We hire out site machines to façade and glazing contractors, whose panes have grown too heavy to set by hand.
We need a walk-behind, battery-driven vacuum lifter on wheels that picks up a pane, drives it to its opening and sets it.

1. Quantity: 150 machines a year.
2. Load: 800 kg held close in, and 500 kg with the glass 2.0 m ahead of the front axle.
3. Height: the middle of an upright pane must reach 3.7 m above the floor.
4. Handling: the pane can stand upright at every height, turn fully round in its own plane, face 90° to either side, and move at least 40 mm each way sideways for the final fit.
5. Pane size: 1.4 by 2.5 m and larger.
6. Grip: twice the load at every tilt, as EN 13155 asks. Our site rule wants the same after any single vacuum failure. Low vacuum must sound an alarm, and an emergency stop must never release the glass.
7. Tipping: a margin of at least 1.2 with the rated loads. The machine must stop itself when overloaded.
8. Size: with any supports folded, the base is at most 1.0 m wide. The glass and the frame that grips it may overhang.
9. Mass: at most 2,000 kg without glass, for goods hoists.
10. Travel: 3.5 km/h on firm floors, and short ramps of 5% with a full load. One person walks behind and steers.
11. Energy: 15 panes on one charge. It recharges within 10 hours from 110 to 230 V mains, through the C13 leads that we already stock.
12. Surroundings: dusty, damp building sites up to 1,000 m above sea level.

# The design

**What tips the machine, and what holds it down**

1. Two load cases size everything: 800 kg (7.85 kN) with the boom in, and 500 kg at full reach. The first loads the head and the cups, the second the boom and the balance.

2. I choose a telescopic boom on a short mast. A fork-truck mast reaches the height but puts nothing 2 m ahead. With the boom level and out, the cup faces stand 1,977 + 572 + 1,100 − 1,410 = 2,239 mm ahead of the front axle.

3. Long front legs would balance this, but they would stand where the wall is. Counterweight goes behind instead: 28 plates of about 25 kg, 711 kg in all, each with hand slots. I estimate the empty machine's moment about the front axle at 1,490 kg m with the boom out. The load takes 500 × 2.25 = 1,125 kg m, so the margin is 1.3. Without the plates, which sit about 1.65 m back, only some 320 kg m would remain.

4. Sideways, two outriggers swing out by hand. Their pins lean 11°, so the rollers come down to 4 mm above the floor as they open, and no jack is needed. With the head aside at full reach, the margin over the line from front wheel to roller is about 1,880 × 0.87 / (500 × 1.65) = 2.0.

**Driving and steering from behind**

5. A 24 V transaxle drives the front wheels. At full reach the rear wheels carry (1,490 − 1,125) / 1.62 = 225 kg and the front ones about 2,150 kg, within the axle's 2,400 kg and 1,300 kg per wheel.

6. On a 5% ramp with 800 kg, slope and rolling take about 1.8 kN. The wheels give 640 / 0.23 = 2.8 kN at peak but only 1.1 kN continuously, so ramps must be short.

7. The twin rear wheels turn 80° each way on one spindle between the weights. The tyres pass 11 mm under the plates. Steering is by hand, through a tiller.

**The boom and its cylinders**

8. The outer boom is two folded 10 mm channels of S355, with two seams instead of a four-plate box's four. The inner section is tube 120 × 80 × 10. At full reach it sees about 16.6 kN m at the front shoe: 16.6 × 10⁶ / 94,000 = 177 MPa, half of yield.

9. It slides on acetal pads, shimmed to 0.5 mm of play. The last overlap between pads is 341 mm, so they carry about 105 kN together. At a friction of 0.1, drawing in takes about 11 kN with the cylinder's offset, and the cylinder gives 26 kN.

10. The telescope cylinder is 2,370 mm long between its pins when fully out. Taken as 40 mm rod all the way, it buckles at about 46 kN. At 160 bar the 63 mm bore would push with 50 kN, so a port relief at 85 bar holds it to 26 kN.

11. The lift cylinder is 80/50 × 700. Level, it gives 70.4 kN × 0.53 m = 37 kN m; the boom and 500 kg need 27.5. It gives 31 kN m at −20° and 28 at 60°, where the load needs less. Holding valves on the cylinders act as brakes.

**A head that puts the glass where the opening is**

12. From boom to glass come side shift (50 mm each way), tilt, side turn, rotation and cups. Tilt runs from −75° to 30° against a boom range of −20° to 60°, so the pane can always stand upright.

13. Tilt needs 5.0 kN m with 800 kg. A cylinder drives it through a rocker and a link, which leave 5.5 kN m at the weakest point.

14. Rotation is a bought worm slewing drive that holds its angle unpowered. Its 1 kN m allows 1,000 / 7,848 = 127 mm between the pane's middle and the axis. Side turn is by hand, on a 40 mm pin with a 25 mm index bolt.

**Six cups on two circuits**

15. With a friction of 0.5 the worst tilt is 27° towards hanging, where the cups need 2 × 7.85 × 1.118 / 0.5 = 35.1 kN of suction. Six cups of 350 mm seal on 326 mm; at 72 kPa they give 36.1 kN.

16. Two circuits, each with its own pump, tank and non-return valve, feed three cups each, set crosswise. The vacuum supply is taken ahead of key and stop buttons, so a stop leaves suction on.

17. Cup rims span 2,220 × 1,230 mm. The spine has spare holes for more crossbars and the manifold four spare ports.

**Overload, power and lines**

18. A pressure switch under the lift piston stops the pump at 105 bar; only drawing the telescope in still runs it.

19. Fifteen panes at 3 minutes of pump each take 15 × 0.05 h × 70 A = 53 Ah of 110 Ah. The rest drives the machine and its vacuum.

20. An energy chain carries six hoses and two vacuum tubes over the 1,100 mm stroke. Under its tray, twin clamps hold the eight hoses that run from the valves to the boom.

**Making 150 a year**

- Plates are laser cut and welded, which needs no casting patterns. Pivot bores are finished after welding.
- Covers are 2 mm sheet, cut and folded, with plain bends.
- Tubes are sawn and drilled.
- The pins of lift, tilt and side turn are 42CrMo4, turned, ground and hard chromed, in lined bushes.
- Cylinders, transaxle, slewing drive, cups, pumps, valves and electrics are bought.

**Assembly and service**

- Weld, bore and paint the chassis; fit transaxle, steering and wheels.
- Add tiller, outriggers and weights before the boom goes on.
- Mount lift cylinder, batteries, hydraulics, vacuum and electrics.
- Nest, shim and grease the boom on a bench, then pin it to mast and cylinder.
- Fit carriage, tilt linkage, slewing drive, spine and cups.
- Lay the lines, bleed, set the overload switch and close the covers. The hood and two rear covers come off for service.

**Check against the brief**

1. Quantity: met; no process depends on larger runs.
2. Load and reach: reach met by calculation, 500 kg at 2.24 m; strength to be tested. The knuckle's lugs are the most stressed plates, at an estimated 310 MPa. The usual test load makes that 310 × 1.25 = 388, where S355 would yield, so they are of S690 plate.
3. Height: met, 4.17 m to the middle of the cups.
4. Handling: met, with a full turn, 90° to either side and 50 mm of shift each way, but for a safe side turn, which is **missed**. The head turns aside only with outriggers out, wheels straight and spine plumb. Turned left and shifted over 15 mm right, the rotating frame can meet the hose tray. Only the operator sees to this: an interlock must hold the index bolt until it is safe and, while the head is aside, keep the outriggers out and the side shift clear of the tray. How it senses all this, and what it locks, has to be worked out.
5. Pane size: met; the cup rims' 1,230 × 2,220 mm fit within 1.4 × 2.5 m.
6. Grip: 2.05 times by calculation with all cups at the worst tilt, on dry glass held at its middle; not shown, as the friction of 0.5 is assumed. Wet glass grips less, for which 2.05 leaves no room, and both are to be tested. **Missed after one failure at 800 kg**: three cups hold about 1.0 times, so the site rule allows 400 kg. For 800 kg it takes twelve cups, which must become standard, or more if wet glass asks for them; their places on the frame are still to be found, and balance, tilt and mass to be worked out again. Alarm and stop: met; the one sounds below 72 kPa in either circuit, the other leaves suction on.
7. Tipping: 1.3 estimated; to be tested. **Missed: a sure stop on overload.** Rated loads take up to 103 bar, close under the switch. It also trips with full load low down, and at the boom's top stop; a spring-return key then overrides it while the alarm sounds. Overridden, the machine can tip: a load pin under the lift cylinder, read with the boom's angle, must replace switch and key, and take over the switch's 1 km/h limit under 10. With the telescope in, it must still let the boom be lowered; the margin there is at least 1,490 / (800 × 1.15) = 1.6. Its limits at every angle and reach, its sensors and its wiring have to be worked out.
8. Width: met, about 903 mm.
9. Mass: met, about 1,880 kg by adding up the pieces, which the balance above uses. A lighter machine tips sooner: at 1,700 kg with the same centre the margin falls to 1.2. Weigh the first machine.
10. Travel: 4 km/h with light panes, met. **Missed with heavy ones**: from 70 bar in the lift cylinder the drive is held to 1 km/h, so that braking can't tip the machine. Will that do for the buyer? Ramps: within peak torque only; how long the motor stands 1.8 kN has to be worked out. Steering at a standstill may take 360 N, too much for one person all day: power assistance has to be added, and the force is to be tested.
11. Energy: to be tested; at 70 A a lead-acid battery gives well under its rated 110 Ah, so larger ones may be needed. Charging takes 110 / 15 = 7.3 h plus the tapering end, which is to be timed against the 10 h. Mains and leads: met, with a 110 to 230 V charger behind a C14 inlet, which takes C13 leads.
12. Surroundings: at 1,000 m the pumps reach about 75 kPa, barely above the alarm's 72, and never switch off at their 80: pumps that draw deeper must be chosen. Damp and dust: to be tested.

**Next**

1. Work out and draw the changes under 4, 6, 7, 10 and 12, which the model below doesn't have yet; all five hold up its release.
2. Put the question under 10 to the buyer; release waits for the answer.

design.py (build123d, millimetres) builds the pieces and their assembly, and ends with product, the parts list, where each made piece names the folder of its shop programs. Its other words: bodies: what moves as one, the first standing still; joins: how the copies of a body hold; joints: a tree, each at 0 in the pose drawn; flexible: thin and springy; stops: copies that meet at the end of a range; loops: pins that close a linkage; rolls: how it runs on the floor; cables: drawn only; order: each copy with the way it comes from, and how far; show: about six seconds of the product at work; along: threaded on before the wire is fixed; prop: only held or worked on; yearly: how many are made in a year; spec: the ratings, loads, sizes and flows of such a product; drives: what moves each axis; tools: tool points with their payload. Part 1 of 5:

FILE: design.py
"""Walk-behind glazing robot, 800 kg: x points to the rear, the origin lies on the floor under the front axle."""
import math
from collections import namedtuple
from contextlib import contextmanager

from build123d import *


sin, cos, tan = (lambda a, f=f: f(math.radians(a)) for f in (math.sin, math.cos, math.tan))
LOW = (Align.CENTER, Align.CENTER, Align.MIN)
HIGH = (Align.CENTER, Align.CENTER, Align.MAX)

# Stock and fits
PLATE, THICK_PLATE, SKIN = 12, 20, 2
BEND_K = 0.43
GROUND_LEAD, BUSH_GRIP, SEAL_GRIP, SLEEVE = 0.4, 0.06, 0.2, (25, 16.5)  # bushes and seals are sold oversize; tube round an M16 bolt
PIN_PLAY, SLIP, WELD_PLAY, LEAD_IN, BEARING_GRIP, CUP_GRIP = 0.08, 0.05, 0.4, 1, 0.015, 0.04  # hard chrome takes half of a pin's play; bearing seats m5 and P7
PITCH = {3: 0.5, 4: 0.7, 5: 0.8, 6: 1, 8: 1.25, 10: 1.5, 12: 1.75, 16: 2, 20: 2.5}
TAP_DRILL = {3: 2.5, 4: 3.3, 5: 4.2, 6: 5, 8: 6.8, 10: 8.5, 12: 10.2, 16: 14, 20: 17.5}
CLEAR = {3: 3.4, 4: 4.5, 5: 5.5, 6: 6.6, 8: 9, 10: 11, 12: 13.5, 16: 17.5, 20: 22}
CAP_T, CAP_D, PIN_THREAD = 5, {25: 36, 30: 46, 40: 54}, 20
COLLAR_D, COLLAR_L = {30: 50, 40: 70, 50: 80}, 18
KEEPERS, KEEPER_LOCK, KEEPER_THREAD = {40: "Pin keeper", 50: "Pin cap 50"}, 14.5, 9  # a second screw, off the pin's middle, keeps it from turning
G_QUARTER, G_PITCH = 13.16, 1.337  # G1/4, ISO 228
BUSH = {25: (28, 21.5, 35, 1.5), 30: (34, 26, 42, 2), 40: (44, 26, 53, 2), 50: (55, 40, 66, 2)}  # outside, length, flange, its thickness

# Wheels: 10 inch rims, five M12 bolts on a circle of 112
WHEELBASE, FRONT_R, REAR_R, FRONT_Y, REAR_Y, FRONT_WIDE, REAR_WIDE = 1620, 230, 212, 352, 220, 150, 150
RIM_SEAT, RIM_R, RIM_HALF, RIM_T, RIM_OFFSET, WHEEL_PCD, HUB_D, HUB_FLANGE = 127, 138, 72, 4, 15, 112, 80, 140
WHEEL_BOLTS = [(WHEEL_PCD / 2 * cos(a), WHEEL_PCD / 2 * sin(a)) for a in range(0, 360, 72)]

# Chassis
BODY_HALF, RAIL_W, RAIL_H, RAIL_WALL, RAIL_TOP, RAIL_FRONT = 330, 60, 120, 5, 255, 270
BAY_HALF, RAIL_BOTTOM = BODY_HALF - RAIL_W, RAIL_TOP - RAIL_H
FLOOR_T, FLOOR_TOP, FLOOR_FRONT = 10, 155, 200
CROSS_X, CROSS_W, CROSS_H = 640, 80, 100
AXLE_PLATE_TOP, AXLE_PLATE_END, AXLE_D = 340, 540, 70
AXLE_BOLTS = [(x, FRONT_R + z) for x in (-72, 72) for z in (-45, 45)]  # a socket passes the hub's flange
NOSE_X, BUMPER_T, BUMPER_HALF, BUMPER_LOW, BUMPER_TOP, TOW_Y, TOW_EYE = -246, 10, 385, 115, 268, 213, (-282, 182)
BULK_LEAN, BULK_FOOT, BULK_T, HOSE_WINDOW = 9, 1190, 10, (210, 755, 176, 60)
PIVOT, MAST_LEAN, MAST_HALF, MAST_DEEP, MAST_T, MAST_WALL, MAST_HEAD, MAST_NECK, MAST_BOSS = (1410, 1480), 14, 55, 110, 10, 8, 97, 130, 80
MAST_GAP, WALL_AT = MAST_HALF - MAST_T, MAST_DEEP - 10
PANEL_DOWN, PANEL_W, PANEL_H, STOP_DOWN, WIRE_DOWN, GROMMET, GLAND = 440, 76, 200, 190, 850, 50, 16
PANEL_SCREWS, PANEL_HOLE = [(x, y) for x in (-31, 31) for y in (-92, 92)], 22.3  # 22 mm panel units
SOCKET_DOWN, SOCKET_HOLE = 290, 24
SOCKET_SCREWS = [(x, y) for x in (-20, 20) for y in (-20, 20)]
CLAMP_AT, CLAMP_PITCH, CLAMP_H = (40, 270), 20, 27  # behind the mast's middle and down it; twin clamp DIN 3015-3
LIFT_BASE = (740, 280)
TAIL_HALF, TAIL_LOW, TAIL_TOP, TAIL_END, TAIL_WEB_Z = 90, 435, 700, 1900, 553
WEIGHT_T, SIDE_WEIGHTS, REAR_WEIGHTS, GRIP_SLOT, GRIP_Z = 20, 12, 4, (137, 30), 642
WEIGHT_BARS, SIDE_GRIPS, REAR_GRIPS, WEIGHT_PEGS = [(1512, 565), (1736, 565)], (1513, 1811), (-150, 150), [(0, 510), (0, 645)]
CARRIER_D, CARRIER_HOLE, CARRIER_THREAD, CARRIER_SHORT = 40, 44, 40, 1  # bars and pegs end short of the stacks, so that the bolts clamp them

# Covers: the ridge is the inside of the hood's middle facets
RIDGE = [(NOSE_X, 484), (-89, 640), (338, 875), (590, 875)]
DECK, RIDGE_HALF, EAVES_DROP, SEAM, ARCH_R, HOOD_LOW = RIDGE[-1][1], 145, 55, 4, 250, 243
INSIDE_HALF = BODY_HALF - SKIN
EAVES_ANGLE = math.degrees(math.atan2(EAVES_DROP, INSIDE_HALF - RIDGE_HALF))
EAVES_WIDE = math.hypot(EAVES_DROP, INSIDE_HALF - RIDGE_HALF)
HOOP_X, HOOP_W, HOOP_T, POST_W, POST_T = RIDGE[-1][0] + SEAM / 2, 60, 6, 60, 6
SEAM_SCREWS, SEAM_EDGE, POST_SCREWS = (307, 518, 728), 15, (287, 425, 563, 701)
NOSE_SCREWS = [(y, 255) for y in (-240, -80, 80, 240)]
CHARGER_SCREWS = [(x, z) for x in (75, 280) for z in (498, 636)]
INLET_AT, INLET_CUT, INLET_SCREWS, HOOD_EARTH, CHASSIS_EARTH = (150, 570), (27.5, 32), [(-20, 0), (20, 0)], (250, 570), (170, 300)  # IEC 60320 C14
VENT_PITCH, VENT_H, FRONT_VENTS, REAR_VENTS = 22, 8, (330, 550, 280, 18), (675, 975, 302, 20)  # from x, to x, lowest z, count
TRIM_T, TRIM_GRIP, TRIM_END = 3, 12, 1130
RAM_SLOT, LEVER_X, LEVER_PITCH, LEVER_Y, LEVER_TOP = (725, 60), 1000, 56, -200, 985
LEVERS, LEVER_D, LEVER_HUB, LEVER_PIVOT, LEVER_SWING = ("lift", "shift", "tilt", "rotation", "telescope"), 8, (18, 12), 825, 15  # they pivot just under the cover
HANDLE_AT, HANDLE_CUT, ISOLATOR_SLOT = (935, 765), (100, 56), (80, 50)

# Outriggers: their pins lean outward, so that the rollers come down to 4 above the floor as they swing out
RIGGER_AT, RIGGER_LEAN, RIGGER_W, RIGGER_NOSE, RIGGER_LONG, RIGGER_LUG_T, RIGGER_LUG_R = (385, 385, 195), 11, 60, 35, 692, 10, 60
RIGGER_GAP, STOP_D, ROLLER_D, ROLLER_W, LATCH_X, LATCH_PULL, LATCH_D, RIB = RIGGER_W / 2 + 1, 16, 100, 39, 66, 13, 14, (20, 18, 100)
RIGGER_STOPS = [(-RIGGER_W / 2 - STOP_D / 2, -45), (42, RIGGER_W / 2 + STOP_D / 2)]
LATCH_SCREWS, LATCH_Z = [(LATCH_X + x, y) for x in (10, 70) for y in (-14.5, 14.5)], LATCH_D / 2 + 2

# Steering: taper roller bearings 30210 on the spindle, 30206 in the hubs
STEER_LOCK, HEAD_TUBE_D, HEAD_TUBE_Z, HEAD_TUBE_H, SEAL_ROOM, STOP_RADIUS, FINGER_W, STEER_STOP_D = 80, 110, 545, 160, 12, 72, 30, 25
TAPER = {50: (90, 21.75), 30: (62, 17.25)}  # outside and width
SPINDLE_SPACER, HUB_SPACER, BEARING_SHIM = 95, 39, 1  # each pair is measured, and its DIN 988 shims are picked for 0.05 of end play when it is drawn tight
LEG_W, LEG_LOW, LEG_TOP, SPINDLE_Z, SPINDLE_TOP, SPINDLE_D, POST_D = 80, 150, 500, 501, 790, 50, 70
KEY_Z, KEY_LONG, KEY_W, KEY_H, KEY_SEAT, KEY_SUNK, KEYWAY = 755, 50, 14, 9, 13.96, 5.5, 3.8  # DIN 6885, seat P9
STUB_D, STUB_SEAT, STUB_SHOULDER, STUB_CONE, STUB_PILOT, STUB_NUT, STUB_END, HUB_IN, HUB_OUT = 48, 30, 188, 260, 264, 272, 298, 179, 269
POST_Z = HEAD_TUBE_Z + HEAD_TUBE_H - SEAL_ROOM
ARM_TOP, ARM_W, ARM_H, ARM_T, ARM_FRONT, ARM_END = 876, 120, 70, 5, -55, 335
TILLER_AT, TILLER_W, TILLER_D, TILLER_TAIL, TILLER_LONG, TILLER_SWING, GRIP_LEAN, TILLER_LUG_T = (200, 60), 80, 50, 30, 410, 60, 18, 8
TILLER_STOPS = [(-TILLER_W / 2 - STOP_D / 2, 45), (48 * cos(TILLER_SWING) + 45 * sin(TILLER_SWING), 45 * cos(TILLER_SWING) - 48 * sin(TILLER_SWING))]

# Boom: sizes are (along the boom, above its pivot)
BOOM_ANGLE, BOOM_LOWEST, BOOM_HIGHEST, BOOM_MID, BOOM_TAIL, BOOM_MOUTH, BOOM_T = 10, -20, 60, 182, -240, 1365, 10
SLIDE_H, SLIDE_W, SLIDE_WALL, SLIDE_TAIL, SLIDE_NOSE, TELESCOPE = 120, 80, 10, BOOM_TAIL + 5, 1625, 1100
PAD_L, PAD_W, PAD_T, PAD_PLAY, MOUTH_PADS, PAD_SCREWS = 100, 60, 12, 0.5, (1155, 1305), [(-30, -18), (30, -18), (0, 18)]
SLIDE_PAD_SCREWS, INSERT_HOLE, INSERT_L = [(-30, 0), (30, 0)], 11, 9
PAD_SHIM, PAD_GROOVE = 1.5, (10, 2)  # each shim is picked from 0.5 to 3 thick to leave the play; the groove holds grease and clears the boom's seam
BOOM_IN_H, BOOM_IN_W = (size / 2 + PAD_T + PAD_SHIM + PAD_PLAY for size in (SLIDE_H, SLIDE_W))
MOUTH_NIPPLE, TRACK_NIPPLE = sum(MOUTH_PADS) / 2, (915, 18)  # over the top pad's place at full reach; the slide's underside is greased run out
BOOM_HALF, BOOM_UNDER, BOOM_OVER = BOOM_IN_W + BOOM_T, BOOM_MID - BOOM_IN_H - BOOM_T, BOOM_MID + BOOM_IN_H + BOOM_T
SHOE_PIN, SHOE_L, SHOE_W, SHOE_H, SHOE_HALF, SHOE_SCREWS = (1256, 80), 120, 57.6, 45, 29, [(-40, 0), (40, 0)]
LIFT_PIN, HOOK_EYE, TELE_BASE, TELE_FORK = (540, -58), (555, 340), (125, 25), 18
TELE_PIN = (1395, 25)  # far enough forward for the cylinder's stroke, piston and gland
TRAY_FROM, TRAY_TO, TRAY_FLOOR, TRAY_TOP, TRAY_IN, TRAY_OUT, TRAY_T = 30, 970, 156, 237, -80, -220, 3
TRAY_ARMS, TRAY_ARM_L, TRAY_ARM_HOLES = [(200, -BOOM_HALF - PLATE), (560, -BOOM_HALF - PLATE), (800, -BOOM_HALF)], 145, (35, 60)
HOSE_CLAMPS, CLAMP_COVER_T = (113, 73), 3  # along the two rear tray arms; twin clamps DIN 3015-3, stacked two high
CHAIN_Y, CHAIN_W, CHAIN_H, CHAIN_TOP, CHAIN_BEND, CHAIN_FIXED, CHAIN_MOVING, CHAIN_PITCH, CHAIN_END = -184, 66, 56, 421, 175, 860, 1340, 86, 70
GUARD_X, GUARD_H, GUARD_ROOF, GUARD_PAD, GAUGE_X = 320, 180, 170, (30, 400, 10), 95
GUARD_SCREWS, GAUGE_SCREWS = [(GUARD_X + 45, y) for y in (-25, 25)], [(GAUGE_X + x, 0) for x in (-42, 42)]
GAUGE_HALF, GAUGE_PORTS, PORT_PITCH, COUPLER_OUT, COUPLER_LONG, COUPLER_SLEEVE = 62, 35, 30, 36, 125, (-35, -85)

# Side shift and tilt
BAR_X, BAR_SPREAD, BAR_D, BOSS_D, BOSS_L, EAR_IN, SHIFT, SHIFT_X, NOSE_BACK = 1592, 112, 40, 60, 147, 170, 50, 1572, 1480
BARS = [(BAR_X, BOOM_MID - BAR_SPREAD), (BAR_X, BOOM_MID + BAR_SPREAD)]
SHIFT_SCREWS = [(SHIFT_X + x, BOOM_MID) for x in (-40, 40)]
CARRIAGE_X, CARRIAGE_LOW, CARRIAGE_TOP, CHEEK_IN = 1655, 20, 314, 76
CHAIN_POST, CHAIN_POST_W, SHELF_Y, SHELF_T, SHELF_FROM, SHELF_TO = (1508, 298), 50, -146, 5, 1205, 1540
TILT_PIN, ROCKER_PIN, TILT_BASE, CHEEK_WINDOW, CHEEK_NOSE = (1977, 150), (1788, 237), (1110, 468), (1774, 146), 50
TILT_ANGLE, TILT_LOWEST, TILT_HIGHEST = 6.5, -75, 30
ROCKER_LONG, RAM_RADIUS, RAM_LEAD, LINK_LONG, LINK_BOW, LINK_FOOT, FORK_IN, LINK_IN, LINK_BOSS_D = 262, 250, 16, 193, 32, (80, 190), 48, 30, 42

# Head: sizes are (toward the glass, along the spine) from the tilt pin
MOUNT_X, MOUNT_HALF, SLEW_H, SLEW_D, HUB_PLATE_D, UNION_D = 208, 130, 100, 250, 250, 24
TURN_X, TURN_SWING, TURN_PIN, YOKE_IN, YOKE_EYE, YOKE_ROOT, KNUCKLE_HALF, KNUCKLE_NOSE = 85, 90, 40, 76, 40, 70, 60, 118
YOKE_NECK, YOKE_FLARE, THROAT_R = CHEEK_IN + PLATE + 3, 20, (YOKE_IN - KNUCKLE_HALF, 40)  # the yoke's straight length and the radius after it; the radii under and over it in the tilt lug
LOCK_RADIUS, LOCK_D, LOCK_PULL, LOCK_THREAD, LOCK_LONG, INDEX_RIM, INDEX_BACK = 88, 25, 14, 33, 22, 26, 28
SLEW_BOLTS = [(112 * cos(a), 112 * sin(a)) for a in range(30, 390, 60)]
HUB_BOLTS = [(95 * cos(a + b), 95 * sin(a + b)) for a in range(45, 405, 90) for b in (-12, 12)]
UNION_SCREWS, UNION_NOSE, UNION_PORTS = [(-34, 0), (34, 0)], (22, 58), 45
MANIFOLD, MANIFOLD_SCREWS, MANIFOLD_INLETS = (64, 112, 44), [(-20, -45), (20, 45)], 41
SPINE_W, CROSSBAR_V, CROSSBAR_W, CROSSBAR_HALF, SLEEVE_W, SLEEVE_WALL, SOCKET_L, HOLDER_L, HOLE_PITCH, TIE_AT = 70, 935, 50, 520, 60, 4, 150, 80, 55, 330
SPINE_WALL = 6
SPINE_X = MOUNT_X + THICK_PLATE + SLEW_H + PLATE + SPINE_W / 2
CUP_Y, MID_CUP_Y, CUP_FACE, CUP_H, GUIDE_D, GUIDE_L, STEM_D, STEM_THREAD, STEM_STUD = 440, 400, 572, 52, 42, 100, 25, 20, 24
CUP_D = 350
CUP_PLATE_D, CUP_SEALED_D = CUP_D - 60, CUP_D - 24  # the aluminium back, and the inside of the lip
SPRING_L, SPRING_FREE, SPRING_D, SPRING_WIRE = 60, 65, 35, 4.5  # it gives 24 when the pane is pushed; a pane that hangs is carried by the stem's cap
GUIDE_BACK = SPINE_X - SLEEVE_W / 2 - 10
STEM_BACK, SPRING_SEAT = GUIDE_BACK - BUSH[STEM_D][3], GUIDE_BACK + GUIDE_L + BUSH[STEM_D][3]
PANE_W, PANE_H, PANE_T, PANE_RISE, PANE_SEAL = 1420, 4150, 26, 20, 20

# Cylinders: bore, rod, tube, stroke, closed length, pin, widths of the two eyes, bare rod when closed
Ram = namedtuple("Ram", "bore rod tube stroke closed pin base_eye rod_eye bare")
LIFT_RAM = Ram(80, 50, 95, 700, 977, 40, 2 * MAST_HALF - 1, 2 * BOOM_HALF - 1, 60)
TELE_RAM = Ram(63, 40, 73, TELESCOPE, TELE_PIN[0] - TELE_BASE[0], 25, 2 * TELE_FORK - 1, SLIDE_W - 1, 30)
TILT_RAM, TILT_ROD_EYE = Ram(90, 40, 102, 290, 636, 30, 2 * CHEEK_IN - 1, 2 * FORK_IN - 1, 120), 25
SWITCH_AT, SWITCH_LONG = (230, 72), 80  # the overload switch, on the lift cylinder's holding valve

# Under the covers, all
BATTERY, BATTERY_AT, BATTERY_RODS = (330, 172, 220), (955, 170), (-177, 177)
PACK_X, PACK_SCREWS = 380, [(x, y) for x in (-105, 105) for y in (-40, 40)]
VAC_FROM, VAC_TO, VAC_Z, VAC_T, VAC_SCREWS = 230, 530, 400, 3, [(290, 300), (470, 300)]
TANK_D, TANK_H, TANK_FOOT = 140, 280, 6
SHELF_PLATE, POWER_Z, POWER_FROM, VALVE_Z, VALVE_FROM = 8, 536, HOOP_X + HOOP_W / 2, 576, 930
VALVE_SCREWS, VALVE_H, VALVE_OUT = [(LEVER_X - 45, -260), (LEVER_X + 30, -160), (LEVER_X + 200, -160)], 70, -300
BOARD, BOARD_AT, BOARD_HOLES, BOARD_RISE = (150, 100, 1.6), (1135, 228), [(x, y) for x in (-70, 0, 70) for y in (-45, 45)], 8
TERMINAL_INSET, BOARD_TERMINALS = 6, ((-52, -34, -16, 16, 45), (-35, 35))  # supply, two pumps, alarm, pendant; two valve blocks
BOX, BOX_WALL, LID_H, LID_SCREWS = (180, 130, 40), 3, 12, [(x, y) for x in (-82, 82) for y in (-57, 57)]
ENTRY_Z = BOX_WALL + BOARD_RISE + BOARD[2] + 2
SHELF_SLOT, POST_FUSE = (1130, 110, 110, 50), 26
Unit = namedtuple("Unit", "at size screws")  # middle; body's length, width and height; its two screws
CONTROLLER = Unit((730, 225), (170, 140, 60), [(-95, 0), (95, 0)])
MAIN_CONTACTOR = Unit((900, 255), (56, 56, 70), [(0, -40), (0, 40)])
PUMP_CONTACTOR = Unit((900, 135), *MAIN_CONTACTOR[1:])
FUSE_BOX = Unit((1010, 195), (50, 130, 40), [(0, -77), (0, 77)])
ISOLATOR, ISOLATOR_Y = Unit((698, 765), (56, 56, 40), [(-38, 0), (38, 0)]), 285
VAC_PUMP = Unit((295, 165), (90, 150, 110), [(0, -87), (0, 87)])
VAC_VALVES = Unit((430, 40), (110, 40, 75), [(-67, 0), (67, 0)])
VAC_TANK = Unit((440, 175), (TANK_D, TANK_D, TANK_H), [(-62, -62), (62, 62)])
HOLDER_AT, HOLDER_WIDE, HOLDER_SCREWS, PENDANT = (1205, 965), 58, [(45, 130), (45, 180)], (130, 50, 190)


def bulk_x(z):
    """The front face of the bulkhead at that height."""
    return BULK_FOOT + (z - RAIL_TOP) * tan(BULK_LEAN)


def bulk_back(z):
    return bulk_x(z) + BULK_T / cos(BULK_LEAN)


def mast(behind, down):
    """A point (x, z) measured across and down the mast from the boom's pivot."""
    return PIVOT[0] + behind * cos(MAST_LEAN) - down * sin(MAST_LEAN), PIVOT[1] - behind * sin(MAST_LEAN) - down * cos(MAST_LEAN)


def mast_foot(behind):
    """How far down the mast that line meets the floor plate."""
    return (PIVOT[1] - FLOOR_TOP - behind * sin(MAST_LEAN)) / cos(MAST_LEAN)


def polar(centre, radius, angle):
    return centre[0] + radius * cos(angle), centre[1] + radius * sin(angle)


def heading(a, b):
    return math.degrees(math.atan2(b[1] - a[1], b[0] - a[0]))


def shifted(centre, points):
    return [(centre[0] + x, centre[1] + y) for x, y in points]


def relief(size):
    """Diameter of the undercut behind a thread, DIN 76."""
    return size - {20: 3.6}[size]


LINK_LOW = polar(TILT_PIN, math.hypot(*LINK_FOOT), heading((0, 0), LINK_FOOT) + TILT_ANGLE)
LINK_SPAN = math.dist(ROCKER_PIN, LINK_LOW)
ROCKER_ANGLE = heading(ROCKER_PIN, LINK_LOW) + math.degrees(math.acos((ROCKER_LONG**2 + LINK_SPAN**2 - LINK_LONG**2) / (2 * ROCKER_LONG * LINK_SPAN)))
LINK_TOP, TILT_ROD_PIN = polar(ROCKER_PIN, ROCKER_LONG, ROCKER_ANGLE), polar(ROCKER_PIN, RAM_RADIUS, ROCKER_ANGLE + RAM_LEAD)
LIFT_TOP = polar(PIVOT, math.hypot(*LIFT_PIN), 180 - BOOM_ANGLE - heading((0, 0), LIFT_PIN))
LIFT_OUT, TILT_OUT = math.dist(LIFT_BASE, LIFT_TOP) - LIFT_RAM.closed, math.dist(TILT_BASE, TILT_ROD_PIN) - TILT_RAM.closed


# ---------------------------------------------------------------- Ways to draw


def belt(*nodes):
    """The face inside a belt pulled anticlockwise round corners (x, y) and circles (x, y, r); a negative r rounds a hollow."""
    nodes = [(*n, 0)[:3] for n in nodes]
    normals = [heading(a, b) - math.degrees(math.acos((a[2] - b[2]) / math.dist(a[:2], b[:2]))) for a, b in zip(nodes, nodes[1:] + nodes[:1])]
    edges = []
    for k, node in enumerate(nodes):
        before, after, r, following = normals[k - 1], normals[k], node[2], nodes[(k + 1) % len(nodes)]
        if r:
            sweep = (after - before) % 360 - 360 * (r < 0)
            edges.append(Edge.make_three_point_arc(*(polar(node, r, before + sweep * f) for f in (0, 0.5, 1))))
        edges.append(Edge.make_line(polar(node, r, after), polar(following, following[2], after)))
    return Face(Wire(edges))


def holes(d, *points):
    with Locations(*points):
        Circle(d / 2, mode=Mode.SUBTRACT)


def slots(length, width, *points):
    with Locations(*points):
        SlotOverall(length, width, mode=Mode.SUBTRACT)


def bores(d, depth, *places):
    """Round holes that go down from these places."""
    with Locations(*places):
        Cylinder(d / 2, depth, align=HIGH, mode=Mode.SUBTRACT)


def tapped_holes(size, depth, *places):
    """Blind, with room for the tap under the thread."""
    bores(size, depth, *places)
    bores(TAP_DRILL[size], depth + 3 * PITCH[size], *places)


def block(x, y, z, mode=Mode.ADD):
    """A box between two values on each axis."""
    with Locations((sum(x) / 2, sum(y) / 2, sum(z) / 2)):
        Box(abs(x[1] - x[0]), abs(y[1] - y[0]), abs(z[1] - z[0]), mode=mode)


def round_bar(d, start, end, mode=Mode.ADD):
    with Locations(at(start, Vector(end) - Vector(start))):
        Cylinder(d / 2, math.dist(start, end), align=LOW, mode=mode)


def at(point, z=(0, 0, 1), x=None):
    return Plane(point, x_dir=x, z_dir=z).location


def box_section(w, h, wall):
    RectangleRounded(w, h, 2 * wall)
    RectangleRounded(w - 2 * wall, h - 2 * wall, wall, mode=Mode.SUBTRACT)


def half_outline(*corners):
    """Half the section of a turned piece, by diameters and heights."""
    Polygon(*((d / 2, z) for d, z in corners), align=None)


def tapped_end(size, depth, z, way):
    """Corners of a tapped blind hole in the end at z, from the axis outward."""
    floor = z + way * (depth + 3 * PITCH[size])
    return [(0, floor + way * 0.18 * TAP_DRILL[size]), (TAP_DRILL[size], floor), (TAP_DRILL[size], z + way * depth), (size, z + way * depth), (size, z)]


def threaded_end(size, length, z):
    """Corners of a thread with its undercut that rises from a shoulder at z."""
    return [(relief(size), z), (relief(size), z + 2 * PITCH[size]), (size, z + 2 * PITCH[size]), (size, z + length - 2), (size - 4, z + length), (0, z + length)]


def bend_radius(t):
    return 1.5 * t if t < 6 else 2 * t


def bend_half(t, angle):
    return math.radians(abs(angle)) * (bend_radius(t) + BEND_K * t) / 2


def past_bend(t, angle):
    """What a leg gains in the flat at one bend, measured from its sharp inside corner."""
    return bend_half(t, angle) - bend_radius(t) * tan(abs(angle) / 2)


def spans(blank, y):
    """Where a line across the blank lies in metal."""
    cut = blank.faces()[0].intersect(Edge.make_line((-3000, y, 0), (3000, y, 0)))
    return sorted((e.bounding_box().min.X, e.bounding_box().max.X) for e in cut.edges())


def folded(blank, t, bends):
    """The blank bent at lines (y, angle) along x. The strip at y = 0 stays flat; a negative angle folds down."""
    face, r, solids = blank.faces()[0], bend_radius(t), []

    def flat(y0, y1):
        strip = Face.make_rect(6000, abs(y1 - y0)).translate((0, (y0 + y1) / 2, 0))
        return [Solid.extrude(f, (0, 0, t)) for f in face.intersect(strip).faces()]

    for way in (1, -1):
        place, y0 = Location(), 0
        for y, angle in sorted((b for b in bends if way * b[0] > 0), key=lambda b: way * b[0]):
            half, centre = way * bend_half(t, angle), t + r if angle > 0 else -r
            solids += [s.moved(place) for s in flat(y0, y - half)]
            for x0, x1 in spans(blank, y):
                section = Face(Wire.make_polygon([(x0, y - half, 0), (x1, y - half, 0), (x1, y - half, t), (x0, y - half, t)]))
                solids.append(Solid.revolve(section, abs(angle), Axis((0, y - half, centre), (way * angle, 0, 0))).moved(place))
            place, y0 = place * Pos(0, y - half, centre) * Rot(way * angle, 0, 0) * Pos(0, -y - half, -centre), y + half
        solids += [s.moved(place) for s in flat(y0, way * 3000)]
    return solids[0].fuse(*solids[1:], tol=1e-4).clean()


def bent(flat):
    shape = folded(*flat)
    with BuildPart() as sheet:
        add(shape)
    return sheet.part


def channel(t, half, leg):
    """Bend lines of a channel by its inside sizes, where its legs start in the flat, and the flat's half width."""
    line = half + past_bend(t, 90)
    return [(line, -90), (-line, -90)], line + past_bend(t, 90), line + past_bend(t, 90) + leg


# ---------------------------------------------------------------- Chassis


def make_floor():
    with BuildPart() as floor:
        with BuildSketch():
            end = bulk_x(FLOOR_TOP - FLOOR_T)
            add(belt((FLOOR_FRONT, -BAY_HALF), (end, -BAY_HALF), (end, BAY_HALF), (FLOOR_FRONT, BAY_HALF)))
            holes(8, *shifted((PACK_X, 0), PACK_SCREWS))
            holes(CLEAR[8], *((BATTERY_AT[0] + x, s * BATTERY_AT[1]) for x in BATTERY_RODS for s in (-1, 1)))
        extrude(amount=FLOOR_T)
    return floor.part


RAIL_LONG = bulk_x(RAIL_TOP - RAIL_H / 2) - RAIL_FRONT


def make_rail():
    with BuildPart() as rail:
        with BuildSketch():
            box_section(RAIL_H, RAIL_W, RAIL_WALL)
        extrude(amount=RAIL_LONG + RAIL_H)
        split(bisect_by=Plane((0, 0, RAIL_LONG), z_dir=(-sin(BULK_LEAN), 0, cos(BULK_LEAN))), keep=Keep.BOTTOM)
    return rail.part


def box_tube(w, h, wall, length, across=(), upright=()):
    """A length of box section; holes (d, z) go through both walls, across along x and upright along y."""
    with BuildPart() as tube:
        with BuildSketch():
            box_section(w, h, wall)
        extrude(amount=length)
        for d, z in across:
            round_bar(d, (-w, 0, z), (w, 0, z), Mode.SUBTRACT)
        for d, z in upright:
            round_bar(d, (0, -h, z), (0, h, z), Mode.SUBTRACT)
    return tube.part


def make_cross_member():
    return box_tube(CROSS_W, CROSS_H, 6, 2 * BAY_HALF, across=[(10, 60)])


def make_axle_plate():
    front, slot = NOSE_X + BUMPER_T, AXLE_D / 2 + 2
    with BuildPart() as plate:
        with BuildSketch():
            add(belt((front, FLOOR_TOP), (-slot, FLOOR_TOP), (0, FRONT_R, -slot), (slot, FLOOR_TOP), (AXLE_PLATE_END, FLOOR_TOP), (AXLE_PLATE_END - 20, AXLE_PLATE_TOP - 20, 20),
                     (-80, AXLE_PLATE_TOP - 40, 40), (front, HOOD_LOW)))
            holes(CLEAR[12], *AXLE_BOLTS)
            holes(8, *VAC_SCREWS)
            holes(6, CHASSIS_EARTH)
        extrude(amount=PLATE)
    return plate.part


def make_bumper():
    with BuildPart() as bumper:
        with BuildSketch():
            with Locations((0, (BUMPER_LOW + BUMPER_TOP) / 2)):
                RectangleRounded(2 * BUMPER_HALF, BUMPER_TOP - BUMPER_LOW, 20)
            holes(6, *NOSE_SCREWS)
        extrude(amount=BUMPER_T)
    return bumper.part


def make_tow_lug():
    with BuildPart() as lug:
        with BuildSketch():
            add(belt((NOSE_X, TOW_EYE[1] + 42), (*TOW_EYE, 27), (NOSE_X, TOW_EYE[1] - 36)))
            holes(24, TOW_EYE)
        extrude(amount=PLATE)
    return lug.part


def make_mast_side():
    with BuildPart() as side:
        with BuildSketch():
            add(belt(mast(-MAST_DEEP, mast_foot(-MAST_DEEP)), mast(MAST_DEEP, mast_foot(MAST_DEEP)), mast(MAST_DEEP, MAST_NECK), (*PIVOT, MAST_HEAD), mast(-MAST_DEEP, MAST_NECK)))
            holes(MAST_BOSS + WELD_PLAY, PIVOT)
        extrude(amount=MAST_T)
    return side.part


def make_right_mast_side():
    with BuildPart() as side:
        add(make_mast_side())
        bores(6, MAST_T, *((x, z, MAST_T) for x, z in (*shifted(HOLDER_AT, HOLDER_SCREWS), mast(*CLAMP_AT))))
    return side.part


def mast_wall(behind):
    """A wall's outline: across the mast, and down it from the pivot."""
    foot = mast_foot(behind + MAST_WALL / 2)
    return belt((-MAST_GAP, MAST_NECK), (MAST_GAP, MAST_NECK), (MAST_GAP, foot), (-MAST_GAP, foot))


def make_mast_front():
    with BuildPart() as wall:
        with BuildSketch():
            add(mast_wall(-WALL_AT))
            holes(PANEL_HOLE, (0, STOP_DOWN))
            holes(GLAND, (0, STOP_DOWN + 70))
            holes(GROMMET, (0, WIRE_DOWN))
        extrude(amount=MAST_WALL)
    return wall.part


def make_mast_back():
    with BuildPart() as wall:
        with BuildSketch():
            add(mast_wall(WALL_AT))
            with Locations((0, PANEL_DOWN)):
                RectangleRounded(PANEL_W - 10, PANEL_H - 36, 8, mode=Mode.SUBTRACT)
            holes(4, *shifted((0, PANEL_DOWN), PANEL_SCREWS), *shifted((0, SOCKET_DOWN), SOCKET_SCREWS))
            holes(SOCKET_HOLE, (0, SOCKET_DOWN))
            holes(PANEL_HOLE, (0, STOP_DOWN))  # the driver's stop button
        extrude(amount=MAST_WALL)
    return wall.part


def boss(d, bore, length):
    """A tube with a lead-in at each end, inside and outside."""
    with BuildPart() as tube:
        Cylinder(d / 2, length, align=LOW)
        Cylinder(bore / 2, length, align=LOW, mode=Mode.SUBTRACT)
        chamfer(tube.edges().filter_by(GeomType.CIRCLE), LEAD_IN)
    return tube.part


MAST_BOSS_L = 2 * (BOOM_HALF - BUSH[50][3]) - 1


def make_mast_boss():
    return boss(MAST_BOSS, BUSH[50][0], MAST_BOSS_L)


def make_keel():
    front = CROSS_X + CROSS_W / 2
    with BuildPart() as keel:
        with BuildSketch():
            add(belt((front, FLOOR_TOP), mast(40, mast_foot(40)), mast(40, 1020), mast(-MAST_DEEP, 1050), (*LIFT_BASE, 55), (front, RAIL_TOP)))
            holes(COLLAR_D[LIFT_RAM.pin] + WELD_PLAY, LIFT_BASE)
        extrude(amount=PLATE)
    return keel.part


def make_bulkhead():
    up = lambda z: (z - RAIL_BOTTOM) / cos(BULK_LEAN)
    y, z, wide, high = HOSE_WINDOW
    with BuildPart() as bulkhead:
        with BuildSketch():
            add(belt((MAST_HALF, 0), (INSIDE_HALF - 1, 0), (INSIDE_HALF - 1, up(DECK - EAVES_DROP - 2)), (RIDGE_HALF, up(DECK - 1)), (MAST_HALF, up(DECK - 1))))
            with Locations((y, up(z))):
                RectangleRounded(wide, high, 12, mode=Mode.SUBTRACT)
        extrude(amount=BULK_T)
    return bulkhead.part


def post_screws():
    return [(bulk_x(z) - POST_W / 2, z) for z in POST_SCREWS]


def make_cover_post():
    top = POST_SCREWS[-1] + 80
    with BuildPart() as post:
        with BuildSketch():
            add(belt((bulk_x(RAIL_TOP) - POST_W, RAIL_TOP), (bulk_x(RAIL_TOP), RAIL_TOP), (bulk_x(top), top), (bulk_x(top) - POST_W, top)))
            holes(6, *post_screws())
        extrude(amount=POST_T)
    return post.part


def cover_lines(t, inset):
    """For sheet whose inside lies inset under the covers: the bend at the ridge, the bend at the eaves, and the place in the flat of a height on the side."""
    ridge = RIDGE_HALF - inset * tan(EAVES_ANGLE / 2) + past_bend(t, EAVES_ANGLE)
    slope = EAVES_WIDE - inset * (tan(EAVES_ANGLE / 2) + tan(45 - EAVES_ANGLE / 2))
    eaves = ridge + past_bend(t, EAVES_ANGLE) + slope + past_bend(t, 90 - EAVES_ANGLE)
    return ridge, eaves, lambda z: eaves + past_bend(t, 90 - EAVES_ANGLE) + DECK - EAVES_DROP - inset * tan(45 - EAVES_ANGLE / 2) - z


def hoop_flat():
    ridge, eaves, side = cover_lines(HOOP_T, HOOP_T)
    with BuildSketch() as blank:
        Rectangle(HOOP_W, 2 * side(RAIL_TOP - 0.4))  # down onto the rails' round corners
        holes(6, *((x, s * side(z)) for x in (-SEAM_EDGE, SEAM_EDGE) for s in (-1, 1) for z in SEAM_SCREWS))
    return blank.sketch, HOOP_T, [(s * y, -angle) for s in (-1, 1) for y, angle in ((ridge, EAVES_ANGLE), (eaves, 90 - EAVES_ANGLE))]


def make_hoop():
    return bent(hoop_flat())


def shelf_outline(front, z):
    return belt((front, MAST_HALF), (bulk_x(z), MAST_HALF), (bulk_x(z), INSIDE_HALF - POST_T - 1), (front, INSIDE_HALF - POST_T - 1))


def make_power_shelf():
    with BuildPart() as shelf:
        with BuildSketch():
            add(shelf_outline(POWER_FROM, POWER_Z))
            holes(6, *(p for unit in (CONTROLLER, MAIN_CONTACTOR, PUMP_CONTACTOR, FUSE_BOX) for p in shifted(unit.at, unit.screws)))
            holes(3, *shifted(BOARD_AT, BOARD_HOLES))
            with Locations(SHELF_SLOT[:2]):
                RectangleRounded(*SHELF_SLOT[2:], 12, mode=Mode.SUBTRACT)
        extrude(amount=SHELF_PLATE)
    return shelf.part


def make_isolator_plate():
    """It hangs from the hoop, behind the right cover."""
    (x, z), top = ISOLATOR.at, DECK - (ISOLATOR_Y + POST_T - RIDGE_HALF) * tan(EAVES_ANGLE) - HOOP_T / cos(EAVES_ANGLE)
    with BuildPart() as plate:
        with BuildSketch():
            add(belt((HOOP_X - 20, top), (HOOP_X - 20, z + 20), (x - 50, z - 30, 10), (x + 50, z - 30, 10), (x + 50, z + 30, 10), (HOOP_X + HOOP_W / 2, top)))
            holes(32, ISOLATOR.at)
            holes(6, *shifted(ISOLATOR.at, ISOLATOR.screws))
        extrude(amount=POST_T)
    return plate.part


def make_valve_shelf():
    with BuildPart() as shelf:
        with BuildSketch():
            add(shelf_outline(VALVE_FROM, VALVE_Z))
            holes(8, *((x, -y) for x, y in VALVE_SCREWS))
        extrude(amount=SHELF_PLATE)
    return shelf.part


def make_tail_side():
    with BuildPart() as side:
        with BuildSketch():
            add(belt((bulk_back(TAIL_LOW), TAIL_LOW), (TAIL_END, TAIL_LOW), (TAIL_END, TAIL_TOP), (bulk_back(TAIL_TOP), TAIL_TOP)))
            holes(CARRIER_D + WELD_PLAY, *WEIGHT_BARS)
        extrude(amount=PLATE)
    return side.part


def tail_plate(front, end):
    with BuildPart() as plate:
        with BuildSketch():
            with Locations(((front + end) / 2, 0)):
                Rectangle(end - front, 2 * (TAIL_HALF - PLATE))
            holes(HEAD_TUBE_D + WELD_PLAY, (WHEELBASE, 0))
        extrude(amount=PLATE)
    return plate.part


def make_tail_deck():
    """It ties the top of the tail to the mast: its fork is welded to both of the mast's sides."""
    back = PIVOT[0] + MAST_DEEP / cos(MAST_LEAN) - (PIVOT[1] - TAIL_TOP) * tan(MAST_LEAN)
    with BuildPart() as deck:
        add(tail_plate(bulk_back(TAIL_TOP) + WELD_PLAY, TAIL_END))
        with BuildSketch():
            with Locations((back + WELD_PLAY, 0)):
                Rectangle(MAST_DEEP, 2 * MAST_HALF, align=(Align.MAX, Align.CENTER))
        extrude(amount=PLATE, mode=Mode.SUBTRACT)
    return deck.part


def make_tail_web():
    return tail_plate(WHEELBASE - 80, WHEELBASE + 80)


def make_tail_end():
    with BuildPart() as end:
        with BuildSketch():
            with Locations((0, (TAIL_LOW + TAIL_TOP) / 2)):
                Rectangle(2 * TAIL_HALF - 2, TAIL_TOP - TAIL_LOW)
            holes(CARRIER_D + WELD_PLAY, *WEIGHT_PEGS)
        extrude(amount=THICK_PLATE)
    return end.part


def make_head_tube():
    seat, width = TAPER[SPINDLE_D]
    bore, deep, top, c = seat - CUP_GRIP, SEAL_ROOM + width, HEAD_TUBE_H, LEAD_IN
    with BuildPart() as tube:
        with BuildSketch(Plane.XZ):
            half_outline((seat + 2 * c, 0), (HEAD_TUBE_D - 2 * c, 0), (HEAD_TUBE_D, c), (HEAD_TUBE_D, top - c), (HEAD_TUBE_D - 2 * c, top), (seat + 2 * c, top), (bore, top - c),
                         (bore, top - deep), (seat - 10, top - deep), (seat - 10, deep), (bore, deep), (bore, c))
        revolve(axis=Axis.Z)
    return tube.part


def make_stop_bar():
    with BuildPart() as bar:
        Cylinder(STOP_D / 2, 2 * RIGGER_GAP, align=LOW)
    return bar.part


def make_steering_stop():
    with BuildPart() as bar:
        Cylinder(STEER_STOP_D / 2, 50, align=LOW)
    return bar.part


WEIGHT_BAR_HALF, PEG_LONG = TAIL_HALF + SIDE_WEIGHTS * WEIGHT_T - CARRIER_SHORT, THICK_PLATE + REAR_WEIGHTS * WEIGHT_T - CARRIER_SHORT


def make_weight_bar():
    with BuildPart() as bar:
        Cylinder(CARRIER_D / 2, 2 * WEIGHT_BAR_HALF, align=LOW)
        tapped_holes(20, CARRIER_THREAD, at((0, 0, 0), (0, 0, -1)), (0, 0, 2 * WEIGHT_BAR_HALF))
    return bar.part


def make_weight_peg():
    with BuildPart() as peg:
        Cylinder(CARRIER_D / 2, PEG_LONG, align=LOW)
        tapped_holes(20, CARRIER_THREAD, (0, 0, PEG_LONG))
    return peg.part


def hanging_holes(carriers):
    """The weight rests on its carriers."""
    holes(CARRIER_HOLE, *shifted((0, (CARRIER_D - CARRIER_HOLE) / 2), carriers))


def make_side_weight():
    r, low, top, end = 14, TAIL_LOW + 14, TAIL_TOP - 14, TAIL_END + THICK_PLATE - 16
    with BuildPart() as weight:
        with BuildSketch():
            add(belt((bulk_back(low) + 32, low, r), (end, low, r), (end, top, r), (bulk_back(top) + 32, top, r)))
            slots(*GRIP_SLOT, *((x, GRIP_Z) for x in SIDE_GRIPS))
            hanging_holes(WEIGHT_BARS)
        extrude(amount=WEIGHT_T)
    return weight.part


def make_rear_weight():
    with BuildPart() as weight:
        with BuildSketch():
            with Locations((0, (TAIL_LOW + TAIL_TOP) / 2)):
                RectangleRounded(2 * BODY_HALF, TAIL_TOP - TAIL_LOW, 14)
            slots(*GRIP_SLOT, *((y, GRIP_Z) for y in REAR_GRIPS))
            hanging_holes(WEIGHT_PEGS)
        extrude(amount=WEIGHT_T)
    return weight.part


def washer_plate(d, hole, t=CAP_T):
    with BuildPart() as disc:
        with BuildSketch():
            Circle(d / 2)
            Circle(hole / 2, mode=Mode.SUBTRACT)
        extrude(amount=t)
    return disc.part


# ---------------------------------------------------------------- Covers

FACET_SLOPES = [heading(a, b) for a, b in zip(RIDGE, RIDGE[1:])]
FACET_MITRES = [-FACET_SLOPES[0], *((a - b) / 2 for a, b in zip(FACET_SLOPES, FACET_SLOPES[1:])), 0]


def eaves_line():
    """Where the hood's roof meets its sides."""
    slopes = FACET_SLOPES + [0]
    return [polar(polar(p, EAVES_DROP, a - 90), EAVES_DROP * tan(m), a) for p, a, m in zip(RIDGE, slopes, FACET_MITRES)]


def facet_flat(k):
    """One of the three roof facets, mitred to its neighbours."""
    line, zone = RIDGE_HALF + past_bend(SKIN, EAVES_ANGLE), bend_half(SKIN, EAVES_ANGLE)
    edge, long = line + past_bend(SKIN, EAVES_ANGLE) + EAVES_WIDE, math.dist(RIDGE[k], RIDGE[k + 1])
    sunk = bend_radius(SKIN) * (1 - cos(EAVES_ANGLE))

    def end(mitre):
        spare = max(sunk * tan(mitre), 0)
        return [(EAVES_DROP * tan(mitre), -edge), (spare, -line - zone), (spare, line + zone), (EAVES_DROP * tan(mitre), edge)]

    with BuildSketch() as blank:
        add(belt(*end(FACET_MITRES[k])[::-1], *((long - x, y) for x, y in end(FACET_MITRES[k + 1]))))
    return blank.sketch, SKIN, [(line, -EAVES_ANGLE), (-line, -EAVES_ANGLE)]


def make_hood_nose_facet():
    return bent(facet_flat(0))


def make_hood_slope_facet():
    return bent(facet_flat(1))


def make_hood_top_facet():
    return bent(facet_flat(2))

def make_hood_front():
    shoulder = eaves_line()[0][1]
    with BuildPart() as front:
        with BuildSketch():
            add(belt((-BODY_HALF, HOOD_LOW), (BODY_HALF, HOOD_LOW), (BODY_HALF, shoulder), (RIDGE_HALF, RIDGE[0][1]), (-RIDGE_HALF, RIDGE[0][1]), (-BODY_HALF, shoulder)))
            holes(CLEAR[6], *NOSE_SCREWS)
        extrude(amount=SKIN)
    return front.part


def vent_rows(vents):
    front, back, low, count = vents
    return back - front, [((front + back) / 2, low + k * VENT_PITCH) for k in range(count)]


def hood_side():
    long, rows = vent_rows(FRONT_VENTS)
    with BuildPart() as side:
        with BuildSketch():
            add(belt((NOSE_X, FRONT_R + 90), (0, FRONT_R + 90), (0, RAIL_TOP + 1), (RIDGE[-1][0], RAIL_TOP + 1), *eaves_line()[::-1]))
            holes(2 * ARCH_R, (0, FRONT_R))
            slots(long, VENT_H, *rows)
            holes(CLEAR[6], *((HOOP_X - SEAM_EDGE, z) for z in SEAM_SCREWS))
        extrude(amount=SKIN)
    return side.part


def make_right_hood_side():
    with BuildPart() as side:
        add(hood_side())
        with BuildSketch():
            with Locations(INLET_AT):
                RectangleRounded(*INLET_CUT, 2)
        extrude(amount=SKIN, mode=Mode.SUBTRACT)
        bores(CLEAR[3], SKIN, *((x, z, SKIN) for x, z in shifted(INLET_AT, INLET_SCREWS)))
        bores(CLEAR[6], SKIN, (*HOOD_EARTH, SKIN))
    return side.part


def make_left_hood_side():
    with BuildPart() as side:
        add(hood_side())
        bores(CLEAR[6], SKIN, *((x, z, SKIN) for x, z in CHARGER_SCREWS))
    return side.part


def door_flat(s):
    """A rear cover: half the deck, the chamfer and the side. s is -1 on the left, where the levers come through."""
    ridge, eaves, side = cover_lines(SKIN, 0)
    front, back, low, shoulder = HOOP_X + SEAM / 2, bulk_back(DECK - EAVES_DROP), RAIL_TOP + 1, DECK - EAVES_DROP - 8
    long, rows = vent_rows(REAR_VENTS)
    middle = RIDGE_HALF - 40  # the flat is measured from a line on the deck
    spot = lambda x, y: (x, s * (y - middle))
    corners = [(front, 1), (RAM_SLOT[0], 1), (RAM_SLOT[0], RAM_SLOT[1]), (back, RAM_SLOT[1]), (back, side(shoulder)), (bulk_back(low), side(low)), (front, side(low))]
    with BuildSketch() as blank:
        add(belt(*[spot(*c) for c in corners][::s]))
        slots(long, VENT_H, *(spot(x, side(z)) for x, z in rows))
        holes(CLEAR[6], *(spot(x, side(z)) for x, z in post_screws() + [(HOOP_X + SEAM_EDGE, z) for z in SEAM_SCREWS]))
        if s < 0:
            with Locations(spot(LEVER_X + 2 * LEVER_PITCH, ridge + (-LEVER_Y - RIDGE_HALF) / cos(EAVES_ANGLE))):
                RectangleRounded(4 * LEVER_PITCH + 44, 50, 12, mode=Mode.SUBTRACT)
        else:
            with Locations(spot(HANDLE_AT[0], side(HANDLE_AT[1]))):
                RectangleRounded(*HANDLE_CUT, 4, mode=Mode.SUBTRACT)
            slots(*ISOLATOR_SLOT, spot(ISOLATOR.at[0], side(ISOLATOR.at[1])))
    return blank.sketch, SKIN, [(s * (ridge - middle), -EAVES_ANGLE), (s * (eaves - middle), EAVES_ANGLE - 90)]


def make_left_cover():
    return bent(door_flat(-1))


def make_right_cover():
    return bent(door_flat(1))


PANEL_CUTS = {"Key switch": (0, 52), "Battery meter": (-17, -48), "Vacuum alarm": (17, -48), "Overload alarm": (0, 0)}


def make_switch_panel():
    with BuildPart() as panel:
        with BuildSketch():
            RectangleRounded(PANEL_W, PANEL_H, 5)
            holes(CLEAR[4], *PANEL_SCREWS)
            holes(PANEL_HOLE, *PANEL_CUTS.values())
        extrude(amount=SKIN)
    return panel.part


def holder_flat():
    (front, back), start, _ = channel(SKIN, HOLDER_WIDE / 2, 0)
    with BuildSketch() as blank:
        add(belt((-70, -start - 200), (70, -start - 200), (70, start + 45), (-70, start + 45)))
        holes(CLEAR[6], *((-x, -start - z) for x, z in HOLDER_SCREWS))
    return blank.sketch, SKIN, [front, back]


def make_pendant_holder():
    return bent(holder_flat())


def vacuum_shelf_flat():
    bends, start, edge = channel(VAC_T, BAY_HALF, VAC_Z - RAIL_TOP - 20)
    with BuildSketch() as blank:
        with Locations(((VAC_FROM + VAC_TO) / 2, 0)):
            RectangleRounded(VAC_TO - VAC_FROM, 2 * edge, 8)
        holes(CLEAR[8], *((x, s * (start + VAC_Z - z)) for x, z in VAC_SCREWS for s in (-1, 1)))
        holes(CLEAR[6], *(p for unit in (VAC_PUMP, VAC_VALVES, VAC_TANK) for s in (-1, 1) for p in shifted((unit.at[0], s * unit.at[1]), unit.screws)))
    return blank.sketch, VAC_T, bends


def make_vacuum_shelf():
    return bent(vacuum_shelf_flat())


def make_tank_shell():
    with BuildPart() as shell:
        Cylinder(TANK_D / 2, TANK_H, align=LOW)
        Cylinder(TANK_D / 2 - 3, TANK_H, align=LOW, mode=Mode.SUBTRACT)
    return shell.part


def make_tank_foot():
    with BuildPart() as foot:
        with BuildSketch():
            RectangleRounded(TANK_D + 12, TANK_D + 12, 12)
            holes(CLEAR[6], *VAC_TANK.screws)
        extrude(amount=TANK_FOOT)
    return foot.part


def make_tank_lid():
    return washer_plate(TANK_D + 6, 12, 8)


def make_battery_frame():
    with BuildPart() as frame:
        with BuildSketch():
            RectangleRounded(BATTERY[0] + 56, BATTERY[1] + 22, 10)
            RectangleRounded(BATTERY[0] + 0.6, BATTERY[1] + 0.6, 6, mode=Mode.SUBTRACT)
            holes(10, *((x, 0) for x in BATTERY_RODS))
        extrude(amount=6)
    return frame.part


def make_battery_strap():
    with BuildPart() as strap:
        with BuildSketch():
            RectangleRounded(2 * BATTERY_RODS[1] + 30, 36, 6)
            holes(CLEAR[8], *((x, 0) for x in BATTERY_RODS))
        extrude(amount=6)
    return strap.part


def make_relay_board():
    with BuildPart() as board:
        with BuildSketch():
            Rectangle(*BOARD[:2])
            holes(3.2, *BOARD_HOLES)
        extrude(amount=BOARD[2])
    return board.part


# ---------------------------------------------------------------- Outriggers


def rigger_lug(level):
    """level: its lower face, from the outrigger's middle; the leaning lug is cut to meet the rail."""
    root = (RIGGER_AT[1] - BODY_HALF + level * sin(RIGGER_LEAN)) / cos(RIGGER_LEAN)
    with BuildPart() as lug:
        with BuildSketch():
            add(belt((-RIGGER_LUG_R, root), (15 - RIGGER_LUG_R, RIGGER_STOPS[0][1], 15), (0, 0, RIGGER_LUG_R), (RIGGER_LUG_R, root)))
            holes(25, (0, 0))
            if level > 0:
                with PolarLocations(RIGGER_LUG_R, 2, -90, 180):
                    Rectangle(24, LATCH_D + 0.8, mode=Mode.SUBTRACT)  # notches for the latch
        extrude(amount=RIGGER_LUG_T)
    return lug.part


def make_upper_hinge_lug():
    return rigger_lug(RIGGER_GAP)


def make_lower_hinge_lug():
    return rigger_lug(-RIGGER_GAP - RIGGER_LUG_T)


def make_hinge_rib():
    """One at each end of the lugs leads their couple into the rail's flanges."""
    with BuildPart() as rib:
        Box(*RIB, align=LOW)
    return rib.part


def make_outrigger_tube():
    with BuildPart() as tube:
        add(box_tube(RIGGER_W, RIGGER_W, 6, RIGGER_NOSE + RIGGER_LONG, upright=[(40, RIGGER_NOSE)]))
        bores(6, 9, *(at((y, RIGGER_W / 2, RIGGER_NOSE + x), (0, 1, 0)) for x, y in LATCH_SCREWS))
    return tube.part


def make_outrigger_sleeve():
    return boss(40, 25, 2 * RIGGER_GAP - 0.4)


def make_outrigger_end():
    with BuildPart() as end:
        with BuildSketch():
            add(belt((-RIGGER_W / 2, -RIGGER_W / 2), (RIGGER_W / 2, -RIGGER_W / 2), (RIGGER_W / 2, ROLLER_D / 2 + 6), (-RIGGER_W / 2, ROLLER_D / 2 + 6)))
            holes(16, (0, 0))
        extrude(amount=THICK_PLATE)
    return end.part


def make_roller_guard():
    with BuildPart() as guard:
        with BuildSketch():
            RectangleRounded(THICK_PLATE + ROLLER_W + 6, RIGGER_W + 10, 8)
        extrude(amount=6)
    return guard.part


def make_roller():
    with BuildPart() as roller:
        with BuildSketch(Plane.XZ):
            half_outline((SLEEVE[0] + 0.5, 0), (ROLLER_D - 16, 0), (ROLLER_D - 5, 3), (ROLLER_D, 9), (ROLLER_D, ROLLER_W - 9), (ROLLER_D - 5, ROLLER_W - 3), (ROLLER_D - 16, ROLLER_W), (SLEEVE[0] + 0.5, ROLLER_W))
        revolve(axis=Axis.Z)
    return roller.part


def make_roller_sleeve():
    return washer_plate(*SLEEVE, ROLLER_W + 1)


# ---------------------------------------------------------------- Steering


def make_steering_leg():
    return box_tube(LEG_W, LEG_W, 8, LEG_TOP - LEG_LOW, upright=[(STUB_D, REAR_R - LEG_LOW)])


def make_axle_cheek():
    """Spreads a stub axle's moment over the leg's wall."""
    with BuildPart() as cheek:
        with BuildSketch():
            RectangleRounded(LEG_W - 6, 2 * (REAR_R - LEG_LOW) - 8, 10)
            holes(STUB_D + WELD_PLAY, (0, 0))
        extrude(amount=THICK_PLATE)
    return cheek.part


def make_leg_cap():
    with BuildPart() as cap:
        with BuildSketch():
            RectangleRounded(LEG_W + 16, LEG_W + 16, 16)
            holes(POST_D + WELD_PLAY, (0, 0))
        extrude(amount=PLATE)
    return cap.part


def make_spindle():
    shoulder, top, seat, slip = HEAD_TUBE_Z + SEAL_ROOM - SPINDLE_Z, SPINDLE_TOP - SPINDLE_Z, SPINDLE_D + BEARING_GRIP, SPINDLE_D - SLIP
    with BuildPart() as spindle:
        with BuildSketch(Plane.XZ):
            half_outline((0, 0), (POST_D - 2, 0), (POST_D, 1), (POST_D, shoulder - 1), (POST_D - 2, shoulder), (seat, shoulder), (seat, POST_Z - SPINDLE_Z - 1), (slip, POST_Z - SPINDLE_Z),
                         (slip, top - 1), (slip - 2, top), *tapped_end(10, PIN_THREAD, top, -1)[::-1])
        revolve(axis=Axis.Z)
        with BuildSketch(Plane((SPINDLE_D / 2, 0, KEY_Z - SPINDLE_Z), x_dir=(0, 0, 1), z_dir=(1, 0, 0))):
            SlotOverall(KEY_LONG, KEY_SEAT)
        extrude(amount=-KEY_SUNK, mode=Mode.SUBTRACT)
    return spindle.part


def make_spindle_spacer():
    return boss(60, SPINDLE_D + 0.4, SPINDLE_SPACER)


def make_hub_spacer():
    return boss(38, STUB_SEAT + 0.4, HUB_SPACER)


def make_stub_axle():
    shoulder, nut, seat = STUB_SHOULDER - 1, STUB_PILOT - 1, STUB_SEAT + BEARING_GRIP
    with BuildPart() as stub:
        with BuildSketch(Plane.XZ):
            half_outline((0, 0), (STUB_D - 2, 0), (STUB_D, 1), (STUB_D, shoulder - 1), (STUB_D - 2, shoulder), (seat, shoulder), (seat, nut - 1), (STUB_SEAT - 2, nut),
                         *threaded_end(20, STUB_END - STUB_PILOT, nut))
        revolve(axis=Axis.Z)
    return stub.part


def make_seal_sleeve():
    """The nut draws it against the outer cone, and the hub's outer seal runs on it."""
    long, pilot, deep, c = STUB_NUT - STUB_CONE, STUB_SEAT + 0.1, STUB_PILOT - STUB_CONE + 2, LEAD_IN / 2
    with BuildPart() as sleeve:
        with BuildSketch(Plane.XZ):
            half_outline((pilot + 2 * c, 0), (STUB_D - 4, 0), (STUB_D, 2), (STUB_D, long - c), (STUB_D - 2 * c, long), (21, long), (21, deep), (pilot, deep), (pilot, c))
        revolve(axis=Axis.Z)
    return sleeve.part


def make_rear_hub():
    seat, width = TAPER[STUB_SEAT]
    bore, top, face, inner, outer = seat - CUP_GRIP, HUB_OUT - HUB_IN, REAR_Y - RIM_OFFSET - HUB_IN, STUB_SHOULDER + width - HUB_IN, STUB_CONE - width - HUB_IN
    with BuildPart() as hub:
        with BuildSketch(Plane.XZ):
            half_outline((seat + 2, 0), (HUB_D - 2, 0), (HUB_D, 1), (HUB_D, face - 14), (HUB_FLANGE - 2, face - 14), (HUB_FLANGE, face - 13), (HUB_FLANGE, face - 1), (HUB_FLANGE - 2, face),
                         (HUB_D, face), (HUB_D, top - 1), (HUB_D - 2, top), (seat + 2, top), (bore, top - 1), (bore, outer), (seat - 10, outer), (seat - 10, inner), (bore, inner), (bore, 1))
        revolve(axis=Axis.Z)
        bores(12, 14, *((x, y, face) for x, y in WHEEL_BOLTS))
    return hub.part


POST_LONG = ARM_TOP + 9 - POST_Z


def make_steering_post():
    with BuildPart() as post:
        add(boss(POST_D, SPINDLE_D - 4, POST_LONG))
        bores(SPINDLE_D, SPINDLE_TOP - POST_Z + 2, at((0, 0, 0), (0, 0, -1)))
        chamfer(post.edges().filter_by(GeomType.CIRCLE).group_by(Axis.Z)[0].sort_by(SortBy.RADIUS)[0], LEAD_IN)
        block((0, SPINDLE_D / 2 + KEYWAY), (-KEY_W / 2, KEY_W / 2), (0, POST_LONG), Mode.SUBTRACT)
    return post.part


def make_spindle_cap():
    """It spans the post's bore, so that its screw draws the bearings and their spacer tight."""
    return washer_plate(POST_D, CLEAR[10], PLATE)


def make_stop_finger():
    with BuildPart() as finger:
        with BuildSketch():
            Circle(POST_D / 2 + 16)
            with Locations((-STOP_RADIUS / 2 - 8, 0)):
                RectangleRounded(STOP_RADIUS + 16, FINGER_W, 5)
            holes(POST_D + WELD_PLAY, (0, 0))
        extrude(amount=PLATE)
    return finger.part


def steering_arm_flat():
    bends, _, edge = channel(ARM_T, ARM_W / 2 - ARM_T, ARM_H - ARM_T)
    with BuildSketch() as blank:
        with Locations(((ARM_FRONT + ARM_END) / 2, 0)):
            RectangleRounded(ARM_END - ARM_FRONT, 2 * edge, 8)
        holes(POST_D + WELD_PLAY, (0, 0))
    return blank.sketch, ARM_T, bends


def make_steering_arm():
    return bent(steering_arm_flat())
